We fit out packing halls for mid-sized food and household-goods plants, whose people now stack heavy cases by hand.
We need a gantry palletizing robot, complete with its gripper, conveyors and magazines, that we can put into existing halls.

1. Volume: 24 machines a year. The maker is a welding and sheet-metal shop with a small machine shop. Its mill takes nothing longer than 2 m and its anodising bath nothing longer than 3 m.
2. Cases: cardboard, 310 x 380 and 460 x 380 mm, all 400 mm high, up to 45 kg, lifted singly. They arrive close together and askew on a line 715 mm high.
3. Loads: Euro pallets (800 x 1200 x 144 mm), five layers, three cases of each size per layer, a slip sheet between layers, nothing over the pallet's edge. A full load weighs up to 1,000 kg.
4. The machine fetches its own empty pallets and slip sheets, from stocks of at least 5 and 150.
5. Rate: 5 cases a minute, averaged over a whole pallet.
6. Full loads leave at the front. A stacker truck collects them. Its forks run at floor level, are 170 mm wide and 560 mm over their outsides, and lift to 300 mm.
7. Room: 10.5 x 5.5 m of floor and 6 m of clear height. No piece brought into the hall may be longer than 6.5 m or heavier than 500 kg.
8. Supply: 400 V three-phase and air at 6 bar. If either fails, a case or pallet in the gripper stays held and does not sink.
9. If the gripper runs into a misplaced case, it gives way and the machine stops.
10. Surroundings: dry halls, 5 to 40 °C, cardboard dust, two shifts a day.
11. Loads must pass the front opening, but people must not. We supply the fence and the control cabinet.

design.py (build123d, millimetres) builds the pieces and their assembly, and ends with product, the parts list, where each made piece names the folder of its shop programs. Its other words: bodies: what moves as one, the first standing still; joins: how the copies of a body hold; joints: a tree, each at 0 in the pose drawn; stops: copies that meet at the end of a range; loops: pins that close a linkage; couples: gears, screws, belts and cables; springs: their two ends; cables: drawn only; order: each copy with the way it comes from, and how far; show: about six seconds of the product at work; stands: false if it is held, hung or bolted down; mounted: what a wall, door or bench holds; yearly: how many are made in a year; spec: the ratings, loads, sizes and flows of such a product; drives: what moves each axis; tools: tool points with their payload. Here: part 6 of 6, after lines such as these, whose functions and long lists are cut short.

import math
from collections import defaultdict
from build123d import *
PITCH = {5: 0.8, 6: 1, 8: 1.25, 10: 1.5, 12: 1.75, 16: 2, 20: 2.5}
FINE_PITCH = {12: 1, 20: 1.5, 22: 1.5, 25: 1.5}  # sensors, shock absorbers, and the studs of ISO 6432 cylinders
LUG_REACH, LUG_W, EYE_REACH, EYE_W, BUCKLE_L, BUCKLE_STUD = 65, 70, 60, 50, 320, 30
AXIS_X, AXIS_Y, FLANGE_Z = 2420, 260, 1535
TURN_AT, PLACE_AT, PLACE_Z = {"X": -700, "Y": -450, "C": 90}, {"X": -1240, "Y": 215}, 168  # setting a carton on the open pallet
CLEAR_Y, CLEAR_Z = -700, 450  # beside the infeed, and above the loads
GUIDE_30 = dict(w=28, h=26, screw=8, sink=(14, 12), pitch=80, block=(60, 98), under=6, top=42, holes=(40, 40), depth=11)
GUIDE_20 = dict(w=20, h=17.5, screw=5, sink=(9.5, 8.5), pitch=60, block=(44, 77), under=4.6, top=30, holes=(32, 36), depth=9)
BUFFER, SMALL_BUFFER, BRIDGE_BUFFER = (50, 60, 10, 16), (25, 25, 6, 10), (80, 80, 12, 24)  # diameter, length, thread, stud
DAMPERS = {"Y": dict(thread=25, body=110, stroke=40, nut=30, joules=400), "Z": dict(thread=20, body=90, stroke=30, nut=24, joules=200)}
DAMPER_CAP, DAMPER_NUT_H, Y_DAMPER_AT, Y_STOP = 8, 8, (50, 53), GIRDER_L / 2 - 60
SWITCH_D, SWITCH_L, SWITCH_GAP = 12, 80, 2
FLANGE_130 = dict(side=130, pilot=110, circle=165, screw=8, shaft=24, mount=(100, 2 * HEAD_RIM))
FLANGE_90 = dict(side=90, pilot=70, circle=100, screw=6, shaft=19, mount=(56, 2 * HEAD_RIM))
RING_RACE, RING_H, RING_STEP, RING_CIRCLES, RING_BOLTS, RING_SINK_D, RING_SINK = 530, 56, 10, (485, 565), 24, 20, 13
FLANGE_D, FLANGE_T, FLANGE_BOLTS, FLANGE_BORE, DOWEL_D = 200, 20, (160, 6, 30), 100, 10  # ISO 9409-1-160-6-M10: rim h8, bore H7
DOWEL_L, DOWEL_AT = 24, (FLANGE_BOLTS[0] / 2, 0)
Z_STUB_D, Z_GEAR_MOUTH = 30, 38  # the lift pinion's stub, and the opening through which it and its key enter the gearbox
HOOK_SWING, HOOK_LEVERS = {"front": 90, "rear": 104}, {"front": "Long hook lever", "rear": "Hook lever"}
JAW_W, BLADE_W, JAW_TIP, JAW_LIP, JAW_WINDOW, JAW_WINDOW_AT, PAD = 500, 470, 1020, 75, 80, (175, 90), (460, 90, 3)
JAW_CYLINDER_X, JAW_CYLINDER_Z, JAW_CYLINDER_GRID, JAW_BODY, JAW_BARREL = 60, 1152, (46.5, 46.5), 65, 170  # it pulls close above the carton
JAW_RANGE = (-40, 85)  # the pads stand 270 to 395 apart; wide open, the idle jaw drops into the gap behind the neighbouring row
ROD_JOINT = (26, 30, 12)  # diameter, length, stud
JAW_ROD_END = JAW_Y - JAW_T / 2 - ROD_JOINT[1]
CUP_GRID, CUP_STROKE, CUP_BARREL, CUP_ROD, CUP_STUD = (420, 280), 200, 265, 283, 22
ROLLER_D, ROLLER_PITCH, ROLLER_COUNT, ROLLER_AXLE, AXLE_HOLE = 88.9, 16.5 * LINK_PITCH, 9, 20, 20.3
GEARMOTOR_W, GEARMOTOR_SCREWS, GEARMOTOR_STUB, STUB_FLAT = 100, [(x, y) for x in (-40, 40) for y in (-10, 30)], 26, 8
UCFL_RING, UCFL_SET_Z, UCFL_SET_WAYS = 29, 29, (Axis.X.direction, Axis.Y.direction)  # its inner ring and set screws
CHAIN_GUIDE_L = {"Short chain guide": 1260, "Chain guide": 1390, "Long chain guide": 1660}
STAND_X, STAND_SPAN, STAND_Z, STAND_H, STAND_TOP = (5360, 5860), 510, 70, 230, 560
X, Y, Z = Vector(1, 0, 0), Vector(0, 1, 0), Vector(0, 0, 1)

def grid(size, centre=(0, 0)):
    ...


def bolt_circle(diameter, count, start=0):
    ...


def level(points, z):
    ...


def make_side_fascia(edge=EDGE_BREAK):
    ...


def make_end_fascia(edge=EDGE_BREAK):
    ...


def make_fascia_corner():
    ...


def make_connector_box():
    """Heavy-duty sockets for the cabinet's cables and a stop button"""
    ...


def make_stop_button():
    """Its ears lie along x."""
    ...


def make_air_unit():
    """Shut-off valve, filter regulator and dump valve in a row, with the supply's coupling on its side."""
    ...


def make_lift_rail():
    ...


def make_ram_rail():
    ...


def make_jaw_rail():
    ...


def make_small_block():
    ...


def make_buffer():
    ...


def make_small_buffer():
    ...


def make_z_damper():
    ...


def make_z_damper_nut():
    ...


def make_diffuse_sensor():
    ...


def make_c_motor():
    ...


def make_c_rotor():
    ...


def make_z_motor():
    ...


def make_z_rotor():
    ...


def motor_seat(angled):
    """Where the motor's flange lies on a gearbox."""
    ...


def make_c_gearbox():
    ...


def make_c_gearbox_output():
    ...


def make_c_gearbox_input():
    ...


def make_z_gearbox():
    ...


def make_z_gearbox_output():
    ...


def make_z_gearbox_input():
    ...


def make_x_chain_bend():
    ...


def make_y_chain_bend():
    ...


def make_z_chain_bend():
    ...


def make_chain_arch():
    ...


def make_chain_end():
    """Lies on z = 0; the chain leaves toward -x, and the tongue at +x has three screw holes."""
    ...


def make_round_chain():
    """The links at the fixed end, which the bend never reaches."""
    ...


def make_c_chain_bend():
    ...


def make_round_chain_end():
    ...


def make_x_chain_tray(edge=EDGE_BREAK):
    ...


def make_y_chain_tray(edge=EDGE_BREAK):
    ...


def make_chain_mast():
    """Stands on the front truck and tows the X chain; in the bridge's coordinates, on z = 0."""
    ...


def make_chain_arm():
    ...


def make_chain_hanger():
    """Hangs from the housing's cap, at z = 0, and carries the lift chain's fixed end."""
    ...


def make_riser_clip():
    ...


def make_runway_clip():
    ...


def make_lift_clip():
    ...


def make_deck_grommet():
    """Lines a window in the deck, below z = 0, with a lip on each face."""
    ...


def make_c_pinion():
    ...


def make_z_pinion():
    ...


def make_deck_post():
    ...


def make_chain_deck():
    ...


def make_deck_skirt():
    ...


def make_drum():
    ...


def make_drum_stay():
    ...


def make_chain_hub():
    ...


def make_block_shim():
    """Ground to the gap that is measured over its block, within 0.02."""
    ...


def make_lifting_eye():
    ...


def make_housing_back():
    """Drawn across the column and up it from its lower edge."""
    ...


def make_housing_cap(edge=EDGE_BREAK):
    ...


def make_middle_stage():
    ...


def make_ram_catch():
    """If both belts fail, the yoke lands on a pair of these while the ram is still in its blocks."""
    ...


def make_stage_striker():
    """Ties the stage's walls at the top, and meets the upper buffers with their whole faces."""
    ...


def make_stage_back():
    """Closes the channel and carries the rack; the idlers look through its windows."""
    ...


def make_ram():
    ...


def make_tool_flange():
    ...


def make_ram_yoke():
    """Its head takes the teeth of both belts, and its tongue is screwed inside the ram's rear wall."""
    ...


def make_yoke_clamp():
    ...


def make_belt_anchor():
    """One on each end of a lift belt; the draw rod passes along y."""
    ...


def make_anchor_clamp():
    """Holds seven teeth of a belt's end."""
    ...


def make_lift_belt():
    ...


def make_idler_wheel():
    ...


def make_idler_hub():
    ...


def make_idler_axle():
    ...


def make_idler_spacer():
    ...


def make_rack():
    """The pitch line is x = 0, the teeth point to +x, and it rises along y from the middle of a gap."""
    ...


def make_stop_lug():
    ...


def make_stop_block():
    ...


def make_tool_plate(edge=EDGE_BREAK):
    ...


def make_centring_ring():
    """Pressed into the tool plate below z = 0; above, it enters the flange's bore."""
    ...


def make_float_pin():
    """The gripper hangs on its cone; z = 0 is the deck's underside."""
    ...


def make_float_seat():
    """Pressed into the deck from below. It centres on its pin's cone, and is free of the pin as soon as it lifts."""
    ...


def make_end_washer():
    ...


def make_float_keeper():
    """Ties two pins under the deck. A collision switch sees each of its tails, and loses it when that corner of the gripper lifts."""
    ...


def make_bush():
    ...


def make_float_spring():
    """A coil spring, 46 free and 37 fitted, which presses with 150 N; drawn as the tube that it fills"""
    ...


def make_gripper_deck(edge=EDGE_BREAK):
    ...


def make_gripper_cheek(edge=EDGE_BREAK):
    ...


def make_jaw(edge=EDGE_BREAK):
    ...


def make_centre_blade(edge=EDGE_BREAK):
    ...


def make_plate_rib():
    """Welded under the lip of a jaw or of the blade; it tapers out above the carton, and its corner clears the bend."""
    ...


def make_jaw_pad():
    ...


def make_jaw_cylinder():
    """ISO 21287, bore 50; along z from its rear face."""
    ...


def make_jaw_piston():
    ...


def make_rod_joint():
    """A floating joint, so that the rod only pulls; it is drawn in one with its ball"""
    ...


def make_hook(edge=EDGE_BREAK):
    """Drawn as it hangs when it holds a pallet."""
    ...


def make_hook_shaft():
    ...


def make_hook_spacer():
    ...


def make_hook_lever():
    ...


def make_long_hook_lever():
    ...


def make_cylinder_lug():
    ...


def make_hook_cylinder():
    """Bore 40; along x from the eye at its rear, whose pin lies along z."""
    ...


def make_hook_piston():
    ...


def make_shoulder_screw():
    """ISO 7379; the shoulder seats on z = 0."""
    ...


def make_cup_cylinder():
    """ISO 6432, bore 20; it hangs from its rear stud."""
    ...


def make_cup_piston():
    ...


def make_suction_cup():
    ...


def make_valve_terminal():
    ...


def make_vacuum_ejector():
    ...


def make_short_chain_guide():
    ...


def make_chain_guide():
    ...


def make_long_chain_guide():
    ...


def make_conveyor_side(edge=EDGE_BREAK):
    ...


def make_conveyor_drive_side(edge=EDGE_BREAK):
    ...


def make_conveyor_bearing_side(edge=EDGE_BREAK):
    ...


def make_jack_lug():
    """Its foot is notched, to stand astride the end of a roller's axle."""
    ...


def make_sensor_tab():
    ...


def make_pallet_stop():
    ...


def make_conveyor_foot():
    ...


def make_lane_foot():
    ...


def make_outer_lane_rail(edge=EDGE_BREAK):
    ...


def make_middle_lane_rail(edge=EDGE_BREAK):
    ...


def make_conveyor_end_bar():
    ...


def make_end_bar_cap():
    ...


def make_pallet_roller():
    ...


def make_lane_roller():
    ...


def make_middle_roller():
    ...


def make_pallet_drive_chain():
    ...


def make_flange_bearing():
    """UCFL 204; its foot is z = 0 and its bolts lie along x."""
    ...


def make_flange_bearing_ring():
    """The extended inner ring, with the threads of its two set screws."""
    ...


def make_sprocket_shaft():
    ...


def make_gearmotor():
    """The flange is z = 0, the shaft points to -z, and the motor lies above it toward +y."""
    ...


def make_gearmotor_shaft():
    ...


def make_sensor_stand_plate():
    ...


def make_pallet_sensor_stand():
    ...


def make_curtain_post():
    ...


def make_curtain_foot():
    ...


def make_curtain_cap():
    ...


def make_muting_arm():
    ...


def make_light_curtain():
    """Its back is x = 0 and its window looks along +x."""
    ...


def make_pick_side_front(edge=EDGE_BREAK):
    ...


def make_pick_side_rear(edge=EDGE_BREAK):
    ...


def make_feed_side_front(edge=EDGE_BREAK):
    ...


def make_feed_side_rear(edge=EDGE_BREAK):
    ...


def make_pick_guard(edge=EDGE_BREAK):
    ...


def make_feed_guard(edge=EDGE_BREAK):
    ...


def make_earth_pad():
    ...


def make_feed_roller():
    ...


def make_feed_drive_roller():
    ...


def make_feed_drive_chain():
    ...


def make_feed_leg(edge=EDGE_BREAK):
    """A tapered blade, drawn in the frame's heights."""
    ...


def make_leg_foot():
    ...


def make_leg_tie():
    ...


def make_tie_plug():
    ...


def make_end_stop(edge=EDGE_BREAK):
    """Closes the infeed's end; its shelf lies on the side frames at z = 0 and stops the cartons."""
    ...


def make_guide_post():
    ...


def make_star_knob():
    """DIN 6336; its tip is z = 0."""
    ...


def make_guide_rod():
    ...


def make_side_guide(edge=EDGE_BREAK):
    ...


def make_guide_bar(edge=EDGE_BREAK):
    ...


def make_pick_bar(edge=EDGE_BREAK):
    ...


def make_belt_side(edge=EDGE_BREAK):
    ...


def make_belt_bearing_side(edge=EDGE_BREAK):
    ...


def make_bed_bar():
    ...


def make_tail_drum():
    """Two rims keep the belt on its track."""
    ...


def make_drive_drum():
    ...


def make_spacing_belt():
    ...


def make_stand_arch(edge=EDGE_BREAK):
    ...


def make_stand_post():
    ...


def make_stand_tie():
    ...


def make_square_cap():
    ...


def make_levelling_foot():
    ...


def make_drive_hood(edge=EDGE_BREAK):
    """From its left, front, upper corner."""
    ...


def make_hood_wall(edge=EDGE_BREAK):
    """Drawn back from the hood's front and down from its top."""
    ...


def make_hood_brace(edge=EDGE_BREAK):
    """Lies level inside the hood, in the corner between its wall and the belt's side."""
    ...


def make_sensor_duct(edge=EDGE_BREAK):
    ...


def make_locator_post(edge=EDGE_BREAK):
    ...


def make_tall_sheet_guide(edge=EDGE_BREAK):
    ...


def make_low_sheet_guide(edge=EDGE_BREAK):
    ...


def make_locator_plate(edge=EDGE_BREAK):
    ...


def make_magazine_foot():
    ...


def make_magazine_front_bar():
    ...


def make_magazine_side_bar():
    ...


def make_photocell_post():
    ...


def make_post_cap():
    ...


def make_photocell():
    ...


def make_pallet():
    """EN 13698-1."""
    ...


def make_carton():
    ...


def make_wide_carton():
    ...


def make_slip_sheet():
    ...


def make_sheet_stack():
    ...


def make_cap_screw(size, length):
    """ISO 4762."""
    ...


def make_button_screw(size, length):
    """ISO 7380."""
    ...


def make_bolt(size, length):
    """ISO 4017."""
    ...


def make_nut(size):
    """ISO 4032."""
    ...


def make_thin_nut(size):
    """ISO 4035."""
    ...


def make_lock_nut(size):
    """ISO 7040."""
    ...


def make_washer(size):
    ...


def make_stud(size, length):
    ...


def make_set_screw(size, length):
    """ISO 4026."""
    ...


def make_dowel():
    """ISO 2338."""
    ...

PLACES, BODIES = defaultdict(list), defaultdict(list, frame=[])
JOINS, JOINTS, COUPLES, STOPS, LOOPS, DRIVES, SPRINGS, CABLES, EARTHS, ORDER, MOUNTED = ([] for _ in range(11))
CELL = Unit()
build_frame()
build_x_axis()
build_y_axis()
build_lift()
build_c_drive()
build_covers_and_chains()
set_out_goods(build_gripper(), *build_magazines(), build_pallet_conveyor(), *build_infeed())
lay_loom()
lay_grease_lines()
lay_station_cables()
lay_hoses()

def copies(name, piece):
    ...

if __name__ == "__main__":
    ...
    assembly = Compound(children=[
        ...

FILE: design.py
        *copies("Lifting eye", make_lifting_eye()),  # Lifting eye
        *copies("Chain hub", make_chain_hub()),  # Chain hub
        *copies("Middle stage", make_middle_stage()),  # Middle stage
        *copies("Ram", make_ram()),  # Ram
        *copies("Tool flange", make_tool_flange()),  # Tool flange
        *copies("Z chain bend", make_z_chain_bend()),  # Z chain bend
        *copies("Chain end", make_chain_end()),  # Chain end
        *copies("Ram yoke", make_ram_yoke()),  # Ram yoke
        *copies("Ram rail", make_ram_rail()),  # Ram rail
        *copies("Small block", make_small_block()),  # Small block
        *copies("Block shim", make_block_shim()),  # Block shim
        *copies("Idler spacer", make_idler_spacer()),  # Idler spacer
        *copies("Idler hub", make_idler_hub()),  # Idler hub
        *copies("Idler wheel", make_idler_wheel()),  # Idler wheel
        *copies("Idler axle", make_idler_axle()),  # Idler axle
        *copies("End washer", make_end_washer()),  # End washer
        *copies("Ram catch", make_ram_catch()),  # Ram catch
        *copies("Stage back", make_stage_back()),  # Stage back
        *copies("Rack", make_rack()),  # Rack
        *copies("Stop lug", make_stop_lug()),  # Stop lug
        *copies("Lift rail", make_lift_rail()),  # Lift rail
        *copies("Stage striker", make_stage_striker()),  # Stage striker
        *copies("Lift belt", make_lift_belt()),  # Lift belt
        *copies("Anchor clamp", make_anchor_clamp()),  # Anchor clamp
        *copies("Belt anchor", make_belt_anchor()),  # Belt anchor
        *copies("Yoke clamp", make_yoke_clamp()),  # Yoke clamp
        *copies("Housing back", make_housing_back()),  # Housing back
        *copies("Stop block", make_stop_block()),  # Stop block
        *copies("Z damper", make_z_damper()),  # Z damper
        *copies("Z damper nut", make_z_damper_nut()),  # Z damper nut
        *copies("Z gearbox", make_z_gearbox()),  # Z gearbox
        *copies("Z gearbox output", make_z_gearbox_output()),  # Z gearbox output
        *copies("Z gearbox input", make_z_gearbox_input()),  # Z gearbox input
        *copies("Z pinion", make_z_pinion()),  # Z pinion
        *copies("Z motor", make_z_motor()),  # Z motor
        *copies("Z rotor", make_z_rotor()),  # Z rotor
        *copies("Diffuse sensor", make_diffuse_sensor()),  # Diffuse sensor
        *copies("Housing cap", make_housing_cap()),  # Housing cap
        *copies("Buffer", make_buffer()),  # Buffer
        *copies("Chain hanger", make_chain_hanger()),  # Chain hanger
        *copies("Lift clip", make_lift_clip()),  # Lift clip
        *copies("Chain arch", make_chain_arch()),  # Chain arch
        *copies("Chain deck", make_chain_deck()),  # Chain deck
        *copies("Deck skirt", make_deck_skirt()),  # Deck skirt
        *copies("C gearbox", make_c_gearbox()),  # C gearbox
        *copies("C gearbox output", make_c_gearbox_output()),  # C gearbox output
        *copies("C gearbox input", make_c_gearbox_input()),  # C gearbox input
        *copies("C pinion", make_c_pinion()),  # C pinion
        *copies("C motor", make_c_motor()),  # C motor
        *copies("C rotor", make_c_rotor()),  # C rotor
        *copies("Deck post", make_deck_post()),  # Deck post
        *copies("Round chain", make_round_chain()),  # Round chain
        *copies("Round chain end", make_round_chain_end()),  # Round chain end
        *copies("C chain bend", make_c_chain_bend()),  # C chain bend
        *copies("Drum", make_drum()),  # Drum
        *copies("Drum stay", make_drum_stay()),  # Drum stay
        *copies("Side fascia", make_side_fascia()),  # Side fascia
        *copies("Runway clip", make_runway_clip()),  # Runway clip
        *copies("End fascia", make_end_fascia()),  # End fascia
        *copies("Fascia corner", make_fascia_corner()),  # Fascia corner
        *copies("X chain tray", make_x_chain_tray()),  # X chain tray
        *copies("Chain mast", make_chain_mast()),  # Chain mast
        *copies("X chain bend", make_x_chain_bend()),  # X chain bend
        *copies("Y chain tray", make_y_chain_tray()),  # Y chain tray
        *copies("Chain arm", make_chain_arm()),  # Chain arm
        *copies("Y chain bend", make_y_chain_bend()),  # Y chain bend
        *copies("Tool plate", make_tool_plate()),  # Tool plate
        *copies("Centring ring", make_centring_ring()),  # Centring ring
        *copies("Dowel", make_dowel()),  # Dowel
        *copies("Gripper deck", make_gripper_deck()),  # Gripper deck
        *copies("Float seat", make_float_seat()),  # Float seat
        *copies("Small buffer", make_small_buffer()),  # Small buffer
        *copies("Deck grommet", make_deck_grommet()),  # Deck grommet
        *copies("Cylinder lug", make_cylinder_lug()),  # Cylinder lug
        *copies("Jaw rail", make_jaw_rail()),  # Jaw rail
        *copies("Cup cylinder", make_cup_cylinder()),  # Cup cylinder
        *copies("Cup piston", make_cup_piston()),  # Cup piston
        *copies("Suction cup", make_suction_cup()),  # Suction cup
        *copies("Centre blade", make_centre_blade()),  # Centre blade
        *copies("Plate rib", make_plate_rib()),  # Plate rib
        *copies("Jaw cylinder", make_jaw_cylinder()),  # Jaw cylinder
        *copies("Jaw piston", make_jaw_piston()),  # Jaw piston
        *copies("Rod joint", make_rod_joint()),  # Rod joint
        *copies("Jaw", make_jaw()),  # Jaw
        *copies("Jaw pad", make_jaw_pad()),  # Jaw pad
        *copies("Gripper cheek", make_gripper_cheek()),  # Gripper cheek
        *copies("Bush", make_bush()),  # Bush
        *copies("Hook shaft", make_hook_shaft()),  # Hook shaft
        *copies("Long hook lever", make_long_hook_lever()),  # Long hook lever
        *copies("Hook lever", make_hook_lever()),  # Hook lever
        *copies("Hook", make_hook()),  # Hook
        *copies("Hook spacer", make_hook_spacer()),  # Hook spacer
        *copies("Hook cylinder", make_hook_cylinder()),  # Hook cylinder
        *copies("Hook piston", make_hook_piston()),  # Hook piston
        *copies("Shoulder screw", make_shoulder_screw()),  # Shoulder screw
        *copies("Vacuum ejector", make_vacuum_ejector()),  # Vacuum ejector
        *copies("Valve terminal", make_valve_terminal()),  # Valve terminal
        *copies("Float spring", make_float_spring()),  # Float spring
        *copies("Float pin", make_float_pin()),  # Float pin
        *copies("Float keeper", make_float_keeper()),  # Float keeper
        *copies("Locator plate", make_locator_plate()),  # Locator plate
        *copies("Locator post", make_locator_post()),  # Locator post
        *copies("Magazine foot", make_magazine_foot()),  # Magazine foot
        *copies("Tall sheet guide", make_tall_sheet_guide()),  # Tall sheet guide
        *copies("Low sheet guide", make_low_sheet_guide()),  # Low sheet guide
        *copies("Magazine front bar", make_magazine_front_bar()),  # Magazine front bar
        *copies("Square cap", make_square_cap()),  # Square cap
        *copies("Magazine side bar", make_magazine_side_bar()),  # Magazine side bar
        *copies("Photocell post", make_photocell_post()),  # Photocell post
        *copies("Post cap", make_post_cap()),  # Post cap
        *copies("Photocell", make_photocell()),  # Photocell
        *copies("Conveyor side", make_conveyor_side()),  # Conveyor side
        *copies("Conveyor foot", make_conveyor_foot()),  # Conveyor foot
        *copies("Chain guide", make_chain_guide()),  # Chain guide
        *copies("Conveyor drive side", make_conveyor_drive_side()),  # Conveyor drive side
        *copies("Jack lug", make_jack_lug()),  # Jack lug
        *copies("Short chain guide", make_short_chain_guide()),  # Short chain guide
        *copies("Pallet roller", make_pallet_roller()),  # Pallet roller
        *copies("Sprocket shaft", make_sprocket_shaft()),  # Sprocket shaft
        *copies("Sensor tab", make_sensor_tab()),  # Sensor tab
        *copies("Conveyor bearing side", make_conveyor_bearing_side()),  # Conveyor bearing side
        *copies("Conveyor end bar", make_conveyor_end_bar()),  # Conveyor end bar
        *copies("End bar cap", make_end_bar_cap()),  # End bar cap
        *copies("Earth pad", make_earth_pad()),  # Earth pad
        *copies("Gearmotor", make_gearmotor()),  # Gearmotor
        *copies("Gearmotor shaft", make_gearmotor_shaft()),  # Gearmotor shaft
        *copies("Flange bearing", make_flange_bearing()),  # Flange bearing
        *copies("Flange bearing ring", make_flange_bearing_ring()),  # Flange bearing ring
        *copies("Lane roller", make_lane_roller()),  # Lane roller
        *copies("Outer lane rail", make_outer_lane_rail()),  # Outer lane rail
        *copies("Lane foot", make_lane_foot()),  # Lane foot
        *copies("Pallet stop", make_pallet_stop()),  # Pallet stop
        *copies("Pallet drive chain", make_pallet_drive_chain()),  # Pallet drive chain
        *copies("Middle lane rail", make_middle_lane_rail()),  # Middle lane rail
        *copies("Middle roller", make_middle_roller()),  # Middle roller
        *copies("Sensor stand plate", make_sensor_stand_plate()),  # Sensor stand plate
        *copies("Pallet sensor stand", make_pallet_sensor_stand()),  # Pallet sensor stand
        *copies("Curtain post", make_curtain_post()),  # Curtain post
        *copies("Curtain foot", make_curtain_foot()),  # Curtain foot
        *copies("Curtain cap", make_curtain_cap()),  # Curtain cap
        *copies("Muting arm", make_muting_arm()),  # Muting arm
        *copies("Stop button", make_stop_button()),  # Stop button
        *copies("Light curtain", make_light_curtain()),  # Light curtain
        *copies("Connector box", make_connector_box()),  # Connector box
        *copies("Air unit", make_air_unit()),  # Air unit
        *copies("Riser clip", make_riser_clip()),  # Riser clip
        *copies("Pick side rear", make_pick_side_rear()),  # Pick side rear
        *copies("Feed side rear", make_feed_side_rear()),  # Feed side rear
        *copies("Feed leg", make_feed_leg()),  # Feed leg
        *copies("Leg foot", make_leg_foot()),  # Leg foot
        *copies("Long chain guide", make_long_chain_guide()),  # Long chain guide
        *copies("Leg tie", make_leg_tie()),  # Leg tie
        *copies("Tie plug", make_tie_plug()),  # Tie plug
        *copies("Feed drive roller", make_feed_drive_roller()),  # Feed drive roller
        *copies("Feed roller", make_feed_roller()),  # Feed roller
        *copies("Pick side front", make_pick_side_front()),  # Pick side front
        *copies("Feed side front", make_feed_side_front()),  # Feed side front
        *copies("Feed drive chain", make_feed_drive_chain()),  # Feed drive chain
        *copies("End stop", make_end_stop()),  # End stop
        *copies("Pick guard", make_pick_guard()),  # Pick guard
        *copies("Feed guard", make_feed_guard()),  # Feed guard
        *copies("Guide post", make_guide_post()),  # Guide post
        *copies("Side guide", make_side_guide()),  # Side guide
        *copies("Guide rod", make_guide_rod()),  # Guide rod
        *copies("Star knob", make_star_knob()),  # Star knob
        *copies("Guide bar", make_guide_bar()),  # Guide bar
        *copies("Pick bar", make_pick_bar()),  # Pick bar
        *copies("Belt side", make_belt_side()),  # Belt side
        *copies("Stand post", make_stand_post()),  # Stand post
        *copies("Stand arch", make_stand_arch()),  # Stand arch
        *copies("Stand tie", make_stand_tie()),  # Stand tie
        *copies("Hood wall", make_hood_wall()),  # Hood wall
        *copies("Hood brace", make_hood_brace()),  # Hood brace
        *copies("Sensor duct", make_sensor_duct()),  # Sensor duct
        *copies("Drive hood", make_drive_hood()),  # Drive hood
        *copies("Levelling foot", make_levelling_foot()),  # Levelling foot
        *copies("Drive drum", make_drive_drum()),  # Drive drum
        *copies("Tail drum", make_tail_drum()),  # Tail drum
        *copies("Bed bar", make_bed_bar()),  # Bed bar
        *copies("Spacing belt", make_spacing_belt()),  # Spacing belt
        *copies("Belt bearing side", make_belt_bearing_side()),  # Belt bearing side
        *copies("Pallet", make_pallet()),  # Pallet
        *copies("Sheet stack", make_sheet_stack()),  # Sheet stack
        *copies("Wide carton", make_wide_carton()),  # Wide carton
        *copies("Carton", make_carton()),  # Carton
        *copies("Slip sheet", make_slip_sheet()),  # Slip sheet
        *copies("Bolt M12x40", make_bolt(12, 40)),  # Bolt M12x40
        *copies("Bolt M16x30", make_bolt(16, 30)),  # Bolt M16x30
        *copies("Button screw M5x10", make_button_screw(5, 10)),  # Button screw M5x10
        *copies("Button screw M5x12", make_button_screw(5, 12)),  # Button screw M5x12
        *copies("Button screw M5x16", make_button_screw(5, 16)),  # Button screw M5x16
        *copies("Button screw M5x25", make_button_screw(5, 25)),  # Button screw M5x25
        *copies("Button screw M6x16", make_button_screw(6, 16)),  # Button screw M6x16
        *copies("Lock nut M5", make_lock_nut(5)),  # Lock nut M5
        *copies("Lock nut M6", make_lock_nut(6)),  # Lock nut M6
        *copies("Lock nut M8", make_lock_nut(8)),  # Lock nut M8
        *copies("Lock nut M10", make_lock_nut(10)),  # Lock nut M10
        *copies("Nut M20", make_nut(20)),  # Nut M20
        *copies("Screw M5x10", make_cap_screw(5, 10)),  # Screw M5x10
        *copies("Screw M5x12", make_cap_screw(5, 12)),  # Screw M5x12
        *copies("Screw M5x16", make_cap_screw(5, 16)),  # Screw M5x16
        *copies("Screw M5x20", make_cap_screw(5, 20)),  # Screw M5x20
        *copies("Screw M5x25", make_cap_screw(5, 25)),  # Screw M5x25
        *copies("Screw M6x12", make_cap_screw(6, 12)),  # Screw M6x12
        *copies("Screw M6x16", make_cap_screw(6, 16)),  # Screw M6x16
        *copies("Screw M6x20", make_cap_screw(6, 20)),  # Screw M6x20
        *copies("Screw M6x25", make_cap_screw(6, 25)),  # Screw M6x25
        *copies("Screw M6x35", make_cap_screw(6, 35)),  # Screw M6x35
        *copies("Screw M8x16", make_cap_screw(8, 16)),  # Screw M8x16
        *copies("Screw M8x20", make_cap_screw(8, 20)),  # Screw M8x20
        *copies("Screw M8x25", make_cap_screw(8, 25)),  # Screw M8x25
        *copies("Screw M8x30", make_cap_screw(8, 30)),  # Screw M8x30
        *copies("Screw M8x35", make_cap_screw(8, 35)),  # Screw M8x35
        *copies("Screw M8x40", make_cap_screw(8, 40)),  # Screw M8x40
        *copies("Screw M8x80", make_cap_screw(8, 80)),  # Screw M8x80
        *copies("Screw M10x20", make_cap_screw(10, 20)),  # Screw M10x20
        *copies("Screw M10x30", make_cap_screw(10, 30)),  # Screw M10x30
        *copies("Screw M10x35", make_cap_screw(10, 35)),  # Screw M10x35
        *copies("Screw M10x40", make_cap_screw(10, 40)),  # Screw M10x40
        *copies("Screw M12x30", make_cap_screw(12, 30)),  # Screw M12x30
        *copies("Screw M12x40", make_cap_screw(12, 40)),  # Screw M12x40
        *copies("Screw M12x45", make_cap_screw(12, 45)),  # Screw M12x45
        *copies("Set screw M6x6", make_set_screw(6, 6)),  # Set screw M6x6
        *copies("Stud M6x230", make_stud(6, 230)),  # Stud M6x230
        *copies("Stud M20x150", make_stud(20, 150)),  # Stud M20x150
        *copies("Thin nut M20", make_thin_nut(20)),  # Thin nut M20
        *copies("Washer M8", make_washer(8)),  # Washer M8
        *copies("Washer M10", make_washer(10)),  # Washer M10
    ])


def made(material, finish, *names):
    return {name: {"folder": name.lower().replace(" ", "_"), "material": material, "finish": finish} for name in names}


def bought(title, material, finish, grams=None, threads=(), **more):
    return {"bought": title, "material": material, "finish": finish, **({"grams": grams} if grams else {}), **({"threads": list(threads)} if threads else {}), **more}


def threads(size, points, way, depth, male=False, pitch=None):
    return [{"male": male, "d": size, "pitch": pitch or PITCH[size], "from": list(Vector(p)), "to": list(Vector(p) + way * depth)} for p in points]


def guide_parts(size, guide, runner, grams, *rails):
    title = f"profile rail guide size {size}, ball blocks with wipers"
    tapped = threads(guide["screw"], [(x, guide["top"], z) for x, z in grid(guide["holes"])], -Y, guide["depth"])
    return {runner: bought(title, "steel", "steel", grams, tapped), **{rail: bought(title, "steel", "steel") for rail in rails}}


def servo(axis, rating, brake, grams):
    title = f"AC servo motor 400 V {rating} 3000 rpm, 24 V brake of {brake} Nm, absolute encoder, IP65"
    return {f"{axis} motor": bought(title, "aluminium", DARK, 0.75 * grams), f"{axis} rotor": bought(title, "steel", "steel", 0.25 * grams)}

def gearbox(name, title, flange, angled, grams):
    seat = motor_seat(angled)
    tapped = threads(flange["screw"], [seat.from_local_coords(p) for p in bolt_circle(flange["circle"], 4, 45)], -seat.z_dir, 15)
    return {name: bought(title, "aluminium", "aluminium", grams, tapped), f"{name} output": bought(title, "steel", "steel"), f"{name} input": bought(title, "steel", "steel")}


def air_cylinder(kind, title, grams, on_barrel=(), on_rod=()):
    return {f"{kind} cylinder": bought(title, "aluminium", "aluminium", 0.7 * grams, on_barrel), f"{kind} piston": bought(title, "steel", "chrome", 0.3 * grams, on_rod)}


def shock_absorber(axis, grams):
    size = DAMPERS[axis]
    thread, pitch = size["thread"], FINE_PITCH[size["thread"]]
    body = threads(thread, [(0, 0, -DAMPER_CAP - size["stroke"])], -Z, size["body"], True, pitch)
    return {f"{axis} damper": bought(f"hydraulic shock absorber M{thread} x {pitch}, stroke {size['stroke']}, {size['joules']} J in an emergency stop", "steel", "blackened steel", grams, body),
            f"{axis} damper nut": bought(f"lock nut M{thread} x {pitch} for a shock absorber", "steel", "blackened steel", None, threads(thread, ORIGIN, Z, DAMPER_NUT_H, False, pitch))}


def fastener(name):
    kind, _, size = name.rpartition(" ")
    standards = {"Screw": "ISO4762", "Button screw": "ISO7380", "Set screw": "ISO4026", "Bolt": "ISO4017",
                 "Nut": "ISO4032", "Thin nut": "ISO4035", "Lock nut": "ISO7040", "Washer": "ISO7089", "Stud": "ROD"}
    return {"bought": f"{standards[kind]} {size}"}


S355, S235, PLATE_ALLOY, PROFILE_ALLOY, SHEET_ALLOY = "structural steel S355", "mild steel S235", "aluminium 6061-T6", "aluminium 6063-T6", "aluminium 5052-H32"
LIGHT, MID, DARK, BLACK, YELLOW = "#b4b5b6 paint", "#77767a paint", "#454648 paint", "#1c1c1e paint", "#cfd00a paint"
ORIGIN = [(0, 0, 0)]
SENSOR_THREAD = threads(SWITCH_D, ORIGIN, Z, SWITCH_L, True, FINE_PITCH[SWITCH_D])
CHAIN, ROUND_CHAIN = "energy chain, polyamide, 56 x 24 inside", "energy chain for circular motion, polyamide, 56 x 35 inside"
RING = "four-point ball slewing ring, sealed, bore 450, 122 teeth module 5"
IDLER = "toothed idler AT10, 20 teeth, with two flanges and two sealed ball bearings"
GEARMOTOR = "helical geared motor 400 V 0.37 kW, 70 rpm"
FLANGE_BEARING = "flange ball bearing unit UCFL 204"

product = {
    "name": "Cartesian gantry palletizing robot",
    "yearly": 24,
    "pieces": {
        **made(S355, LIGHT, "Sole plate", "Base plate", "Foot rib", "Column", "Middle column", "Column cap", "Beam pad", "Beam end plate", "Front left beam", "Front right beam",
               "Rear left beam", "Rear right beam", "End beam", "Beam seat", "Seat cap", "Wide gusset", "Narrow gusset", "Medium gusset", "End gusset", "Strut", "Strut pad",
               "Strut end plate", "Tie lug", "Tie eye", "Tie cap", "Front left tie", "Front right tie", "Rear left tie", "Rear right tie", "Mounting pad",
               "Runway pad", "Runway stop", "Truck", "Carriage", "Turning plate", "Housing flange", "Block seat", "Lifting eye", "Cap lug"),
        **made(S355, DARK, "Hook", "Pick side front", "Pick side rear", "Feed side front", "Feed side rear"),
        **made(S355, "zinc steel", "Hook shaft"),
        **made(S235, LIGHT, "Side fascia", "End fascia", "Fascia corner", "Lift housing", "Housing tie", "Chain hub", "Drum", "Drum stay", "Chain mast",
               "X chain tray", "X line shaft", "Y line shaft"),
        **made(S235, "zinc steel", "Runway shim", "Flange shim", "Chain arm", "Chain hanger", "Switch bracket", "Deck post", "Idler spacer", "Stop lug", "Stop block",
               "Ram catch", "End washer", "Float keeper", "Hook lever", "Long hook lever", "Hook spacer", "Guide rod", "Guide bar", "Pick bar"),
        **made(S235, "blackened steel", "Block shim"),
        **made(S235, DARK, "Conveyor side", "Conveyor drive side", "Conveyor bearing side", "Conveyor foot", "Jack lug", "Sensor tab", "Pallet stop", "Lane foot",
               "Outer lane rail", "Middle lane rail", "Conveyor end bar", "Sensor stand plate", "Curtain post", "Curtain foot", "Curtain cap", "Muting arm",
               "Pick guard", "Feed guard", "Earth pad", "Feed leg", "Leg foot", "Leg tie", "Tie plug", "End stop", "Side guide", "Belt side", "Belt bearing side",
               "Bed bar", "Stand arch", "Stand post", "Stand tie", "Square cap", "End bar cap", "Locator plate"),
        **made(S235, MID, "Drive hood", "Hood wall", "Hood brace", "Sensor duct", "Locator post", "Tall sheet guide", "Low sheet guide", "Magazine foot",
               "Magazine front bar", "Magazine side bar"),
        **made(S235, BLACK, "Y chain tray", "Photocell post", "Post cap"),
        **made(PROFILE_ALLOY, "aluminium", "X beam", "Girder", "Middle stage"),
        **made(PROFILE_ALLOY, LIGHT, "Ram"),
        **made(PLATE_ALLOY, "aluminium", "Head half", "X head plate", "Y head plate", "Belt clamp", "Buffer block", "Stage back", "Stage striker",
               "Tool flange", "Centring ring", "Ram yoke", "Yoke clamp", "Belt anchor", "Anchor clamp", "Cylinder lug", "Guide post"),
        **made(PLATE_ALLOY, LIGHT, "Housing back", "Housing cap", "Chain deck"),
        **made(PLATE_ALLOY, DARK, "Tool plate", "Gripper deck", "Gripper cheek"),
        **made(SHEET_ALLOY, LIGHT, "Deck skirt"),
        **made(SHEET_ALLOY, MID, "Jaw", "Centre blade", "Plate rib"),
        **made("steel C45", "blackened steel", "Idler shaft", "Driven shaft", "Drive shaft", "Idler axle", "Float pin"),
        **made("alloy steel 42CrMo4", "blackened steel", "C pinion", "Z pinion"),
        **made("phosphor bronze", "bronze", "Bush", "Float seat"),
        **made("spring steel", "blackened steel", "Float spring"),
        **made("acetal (POM)", "black plastic", *CHAIN_GUIDE_L),
        **made("rubber NBR", "#6a6a6c rubber", "Jaw pad"),
        **guide_parts(30, GUIDE_30, "Large block", 900, "X rail", "Y rail"),
        **guide_parts(20, GUIDE_20, "Small block", 300, "Lift rail", "Ram rail", "Jaw rail"),
        **servo("X", "2.5 kW 8 Nm", 12, 11000),
        **servo("Y", "1.5 kW 4.8 Nm", 12, 8000),
        **servo("C", "1 kW 3.2 Nm", 4.5, 4400),
        **servo("Z", "4.5 kW 14.3 Nm", 22, 19000),
        **gearbox("Angle gearbox", "right-angle servo gearbox 10:1, 150 Nm, keyed hollow output, clamp hubs", FLANGE_130, True, 5200),
        **gearbox("Y gearbox", "planetary gearbox 10:1, 100 Nm, keyed hollow output, clamp hubs", FLANGE_130, False, 2800),
        **gearbox("C gearbox", "planetary gearbox 16:1, 100 Nm, keyed hollow output, clamp hubs", FLANGE_90, False, 2600),
        **gearbox("Z gearbox", f"right-angle servo gearbox 12:1, 180 Nm rated, 270 Nm peak, keyed hollow output of {Z_STUB_D}, clamp hubs", FLANGE_130, True, 9000),
        "Bearing inner ring": {"bought": "BEARING 6205"},
        "Bearing outer ring": {"bought": "BEARING 6205"},
        "Pulley": bought("timing pulley AT10, 28 teeth, two flanges, bore 25 with keyway", "aluminium", "aluminium"),
        "Key": bought("parallel key DIN 6885 A 8 x 7 x 32", "steel", "steel"),
        "Coupling": bought("line shaft clamp coupling 25 / 50.8, 160 Nm", "aluminium", "aluminium"),
        # Open lengths whose ends lie in their clamps; they are drawn closed and without teeth
        "X belt": bought("toothed belt 32 AT10, steel cord, open, 12.3 m", "rubber", "black rubber", 2400),
        "Y belt": bought("toothed belt 32 AT10, steel cord, open, 5.3 m", "rubber", "black rubber", 1050),
        "Lift belt": bought("toothed belt 25 AT10, steel cord, open, 343 teeth", "rubber", "black rubber", 540),
        "Idler hub": bought(IDLER, "steel", "steel"),
        "Idler wheel": bought(IDLER, "aluminium", "aluminium"),
        "Rack": bought("rack module 3, 29 x 29, hardened and ground", "steel", "steel"),
        "Slewing inner ring": bought(RING, "steel", "steel"),
        "Slewing gear ring": bought(RING, "steel", "steel", None, threads(12, level(bolt_circle(RING_CIRCLES[1], RING_BOLTS), RING_H), -Z, 24)),
        **shock_absorber("Y", 350),
        **shock_absorber("Z", 200),
        "Bridge buffer": bought("cellular polyurethane crane buffer 80 x 80, 400 J, M12 stud", "TPU", "black rubber", 400, threads(12, ORIGIN, -Z, BRIDGE_BUFFER[3], True)),
        "Buffer": bought("polyurethane buffer 50 x 60, M10 stud", "TPU", "black rubber", 150, threads(10, ORIGIN, -Z, BUFFER[3], True)),
        "Small buffer": bought("polyurethane buffer 25 x 25, M6 stud", "TPU", "black rubber", 20, threads(6, ORIGIN, -Z, SMALL_BUFFER[3], True)),
        "Proximity switch": bought("inductive sensor M12 x 1, 24 V, flush, 4 mm on all metals, with M12 plug", "brass", "chrome", 35, SENSOR_THREAD),
        "Diffuse sensor": bought("diffuse photocell M12 x 1, 24 V, range set from 5 to 600 mm, with M12 plug", "brass", "chrome", 35, SENSOR_THREAD),
        "Sensor nut": {"bought": "ISO4035 M12x1"},
        "Flange bolt": bought("serrated flange bolt DIN 6921 M6 x 35", "steel", "zinc steel", 10, threads(6, ORIGIN, -Z, 35, True)),
        "Riser clip": bought("hinged cable cleat 74 x 24 on a foot", "PA6", "black plastic"),
        "Runway clip": bought("hinged cable cleat 50 x 24", "PA6", "black plastic"),
        "Lift clip": bought("hinged cable cleat 30 x 30", "PA6", "black plastic"),
        "Grease block": bought("grease nipple block, two points, with lines of 4", "aluminium", "aluminium"),
        "Deck grommet": bought("edge grommet strip, 0.53 m", "rubber", "black rubber"),
        "Turnbuckle": bought("turnbuckle DIN 1480 M20, eye and stud, with lock nut", "steel", "zinc steel", None, threads(20, [(BUCKLE_L + BUCKLE_STUD, 0, 0)], -X, 45, True)),
        "X chain bend": bought(f"{CHAIN}, R180, 3.1 m", "PA6", "black plastic"),
        "Y chain bend": bought(f"{CHAIN}, R90, 3 m", "PA6", "black plastic"),
        "Z chain bend": bought(f"{CHAIN}, R55, 3.6 m", "PA6", "black plastic"),
        "Chain arch": bought(f"{CHAIN}, R110, with end flanges", "PA6", "black plastic"),
        "Chain end": bought("mounting bracket for an energy chain", "PA6", "black plastic"),
        "C chain bend": bought(f"{ROUND_CHAIN}, R90 with reverse bend, 1.6 m", "PA6", "black plastic"),
        "Round chain": bought(f"{ROUND_CHAIN}, fixed end with seven links", "PA6", "black plastic"),
        "Round chain end": bought(f"{ROUND_CHAIN}, moving end", "PA6", "black plastic"),
        **air_cylinder("Jaw", "pneumatic cylinder ISO 21287, 50 x 125, long rod with female thread, with check valves and switches", 1500,
                       threads(8, level(grid(JAW_CYLINDER_GRID), 0), Z, 16), threads(10, [(0, 0, JAW_ROD_END)], -Z, 16)),
        "Rod joint": bought("floating joint for a piston rod, M10 to M8", "steel", "zinc steel", 100,
                            threads(10, ORIGIN, -Z, ROD_JOINT[2], True) + threads(8, [(0, 0, ROD_JOINT[1])], -Z, 12)),
        **air_cylinder("Hook", "pneumatic round cylinder 40 x 100, two eyes, with check valves and switches", 800),
        **air_cylinder("Cup", "pneumatic cylinder ISO 6432, 20 x 200", 300,
                       threads(CUP_STUD, ORIGIN, Z, 20, True, FINE_PITCH[CUP_STUD]), threads(8, [(0, 0, -CUP_ROD)], Z, 14, True)),
        "Shoulder screw": bought("shoulder screw ISO 7379 10 x 16, M8", "steel", "blackened steel", 22, threads(8, ORIGIN, -Z, 13, True)),
        "Suction cup": bought("bellows suction cup 44, M8, with side port", "rubber", "black rubber", 25, threads(8, [(0, 0, 10)], -Z, 11)),
        "Valve terminal": bought("valve terminal 24 V, 8 valves, fieldbus and inputs", "aluminium", BLACK, 1600),
        "Vacuum ejector": bought("vacuum ejector 24 V with vacuum switch", "aluminium", BLACK, 900),
        "Connector box": bought("connector box IP65 for the 400 V and 24 V supplies, with cable glands and emergency stop button", "steel", LIGHT, 3000),
        "Stop button": bought("emergency stop button in a box, 24 V, two contacts, with cable gland", "ABS", "#d8c410 plastic", 250),
        "Air unit": bought("air service unit G3/8 with shut-off, filter regulator and two-channel soft-start dump valve 24 V", "aluminium", "aluminium", 2200),
        "Light curtain": bought("safety light curtain 24 V, type 4, 1350 high, 14 mm, with muting, its lamp and override", "aluminium", YELLOW, 3200),
        "Photocell": bought("photocell 24 V", "ABS", "#1f9a55 plastic", 60),
        "Pallet sensor stand": bought("photocell 24 V on a twin-rod stand", "aluminium", DARK, 4000),
        "Pallet roller": bought("conveyor roller 88.9 x 2.9, 1584 long, sprung axle, ball bearings, two sprockets", "steel", "zinc steel", 14000),
        "Lane roller": bought("conveyor roller 88.9 x 2.9, 456 long, sprung axle, ball bearings, sprocket", "steel", "zinc steel", 4500),
        "Middle roller": bought("conveyor roller 88.9 x 2.9, 157 long, sprung axle, ball bearings", "steel", "zinc steel", 1700),
        "Sprocket shaft": bought("conveyor drive shaft with two sprockets", "steel", "blackened steel", 9000),
        "Feed roller": bought("conveyor roller 50 x 1.5, 740 long, sprung axle, ball bearings, sprocket", "steel", "zinc steel", 2400),
        "Feed drive roller": bought("conveyor drive roller 50, 740 long, sprocket", "steel", "zinc steel", 3200),
        "Drive drum": bought("belt drive drum 60, 590 long", "steel", "zinc steel", 4000),
        "Tail drum": bought("belt tail drum 60, 590 long, sprung axle, ball bearings", "steel", "zinc steel", 3200),
        "Pallet drive chain": bought("roller chain 06B, 8.3 m", "steel", "blackened steel", 3400),
        "Feed drive chain": bought("roller chain 06B, 6.5 m", "steel", "blackened steel", 2600),
        "Spacing belt": bought("elastic conveyor belt for fixed centres, 570 wide, spliced in place with 3% stretch", "rubber", "#2a22b8 plastic"),
        "Flange bearing": bought(FLANGE_BEARING, "cast iron", DARK, 380),
        "Flange bearing ring": bought(FLANGE_BEARING, "steel", "steel", 100, [
            thread for way in UCFL_SET_WAYS for thread in threads(6, [way * (ROLLER_AXLE / 2) + Z * UCFL_SET_Z], way, (UCFL_RING - ROLLER_AXLE) / 2)]),
        "Gearmotor": bought(GEARMOTOR, "aluminium", "#3a3f66 paint", 7500, threads(8, level(GEARMOTOR_SCREWS, 0), Z, 18)),
        "Gearmotor shaft": bought(GEARMOTOR, "steel", "steel", 500),
        "Star knob": bought("star knob screw DIN 6336 M8 x 25", "PA6", "black plastic", 35, threads(8, ORIGIN, Z, 25, True)),
        "Levelling foot": bought("levelling foot 80, M10, with lock nut", "steel", "zinc steel", 200, threads(10, [(0, 0, STAND_Z + 18)], -Z, 60, True)),
        "Pallet": bought("Euro pallet EN 13698-1", "pine", "#c98a55 paint", 25000, prop=True),
        "Carton": bought("filled carton 310 x 380 x 400", "card", "#e2dfd4 paint", 6000, prop=True),
        "Wide carton": bought("filled carton 460 x 380 x 400", "card", "#e2dfd4 paint", 9000, prop=True),
        "Slip sheet": bought("slip sheet 800 x 1200", "card", "#d2d0c8 paint", 400, prop=True),
        "Sheet stack": bought("stack of slip sheets 800 x 1200", "card", "#c4c3bf paint", 76000, prop=True),
        "Dowel": {"bought": f"ISO2338 {DOWEL_D}x{DOWEL_L}"},
        **{name: fastener(name) for name in PLACES if " M" in name},
    },
    "bodies": dict(BODIES),
    # Screws in tapped holes are set with medium threadlocker.
    "joins": JOINS,  # keys (P9) and the dowel (m6) are tight by their standard fits, and are drawn at their nominal sizes
    "joints": JOINTS,
    "stops": STOPS,
    "loops": LOOPS,
    "couples": COUPLES,
    "springs": SPRINGS,
    "drives": DRIVES,
    "tools": [{"on": "Centre blade-1", "at": [AXIS_X, AXIS_Y, JAW_TIP], "payload_kg": 45}],  # with the gripper, 111 kg at the flange
    # The cabinet and the fence round the cell are left out; the cabinet's lines end at the connector box.
    # Rails: 400 V three-phase from the main switch through a 25 A breaker and two contactors to the drives; 24 V, 10 A, from the cabinet's
    #   supply, fused 4 A each for brakes, valves and sensors; air at 6 bar, 400 l/min.
    # Earth: a core in each power cable, and a lead (d 6) to a screw of its own on the gantry and on each conveyor.
    # X, Y, C and Z motor and brake: servo drives of 9, 6, 3 and 15 A continuous and 18, 12, 6 and 30 A peak, with a 24 V brake output;
    #   a cable of 4 x 1.5 + 2 x 1 mm2 each (d 11).
    # X, Y, C and Z encoder: the drive's feedback input; a shielded cable each (d 7).
    # Two zone switches on each of X, Y and Z (safety controller; d 4): from there to the buffer the axis must keep under its braking ramp, or it is stopped.
    # Two lift belt monitors and the carton sensor: PLC inputs; a lead each (d 4).
    # Valve terminal: fieldbus and 24 V (d 7), air (d 10). It feeds the cylinders and the ejector (d 6), and reads the four float switches,
    #   the jaw and hook cylinders' switches and the vacuum switch (d 4).
    # Four stop buttons (connector box, curtain post, magazines, spacing belt) and the light curtain: two-channel safety controller (d 4). It drops the
    #   contactors, the drives' torque, the brakes, the valves' 24 V and the air unit's dump valve (d 4); check valves keep jaws and hooks where they stand.
    # Safe position and speed limits in the drives keep the gripper its stopping distance (ISO 13855) behind the curtain; the rest of Y is for setting up.
    "cables": CABLES,
    "order": ORDER,
    "show": [
        {"move": {"Z": CLEAR_Z, "front jaw": JAW_RANGE[1]}, "seconds": 1.1},
        {"move": TURN_AT, "seconds": 1.1},
        {"move": PLACE_AT, "seconds": 1},
        {"move": {"Z": PLACE_Z}, "seconds": 0.7},
        {"move": {"rear jaw": JAW_RANGE[1]}, "seconds": 0.3},
        {"move": {"Z": CLEAR_Z, "carton": 2 * (CLEAR_Z - PLACE_Z)}, "seconds": 0.8},
        {"move": {**{f"{name} hooks": swing for name, swing in HOOK_SWING.items()}, **{f"cup {k}": CUP_STROKE for k in range(1, 5)}}, "seconds": 1.2},
    ],
    "stands": False,
    "mounted": MOUNTED,  # the floor anchors are not drawn
    "spec": {"grams": 4100000, "volts": 400},
}
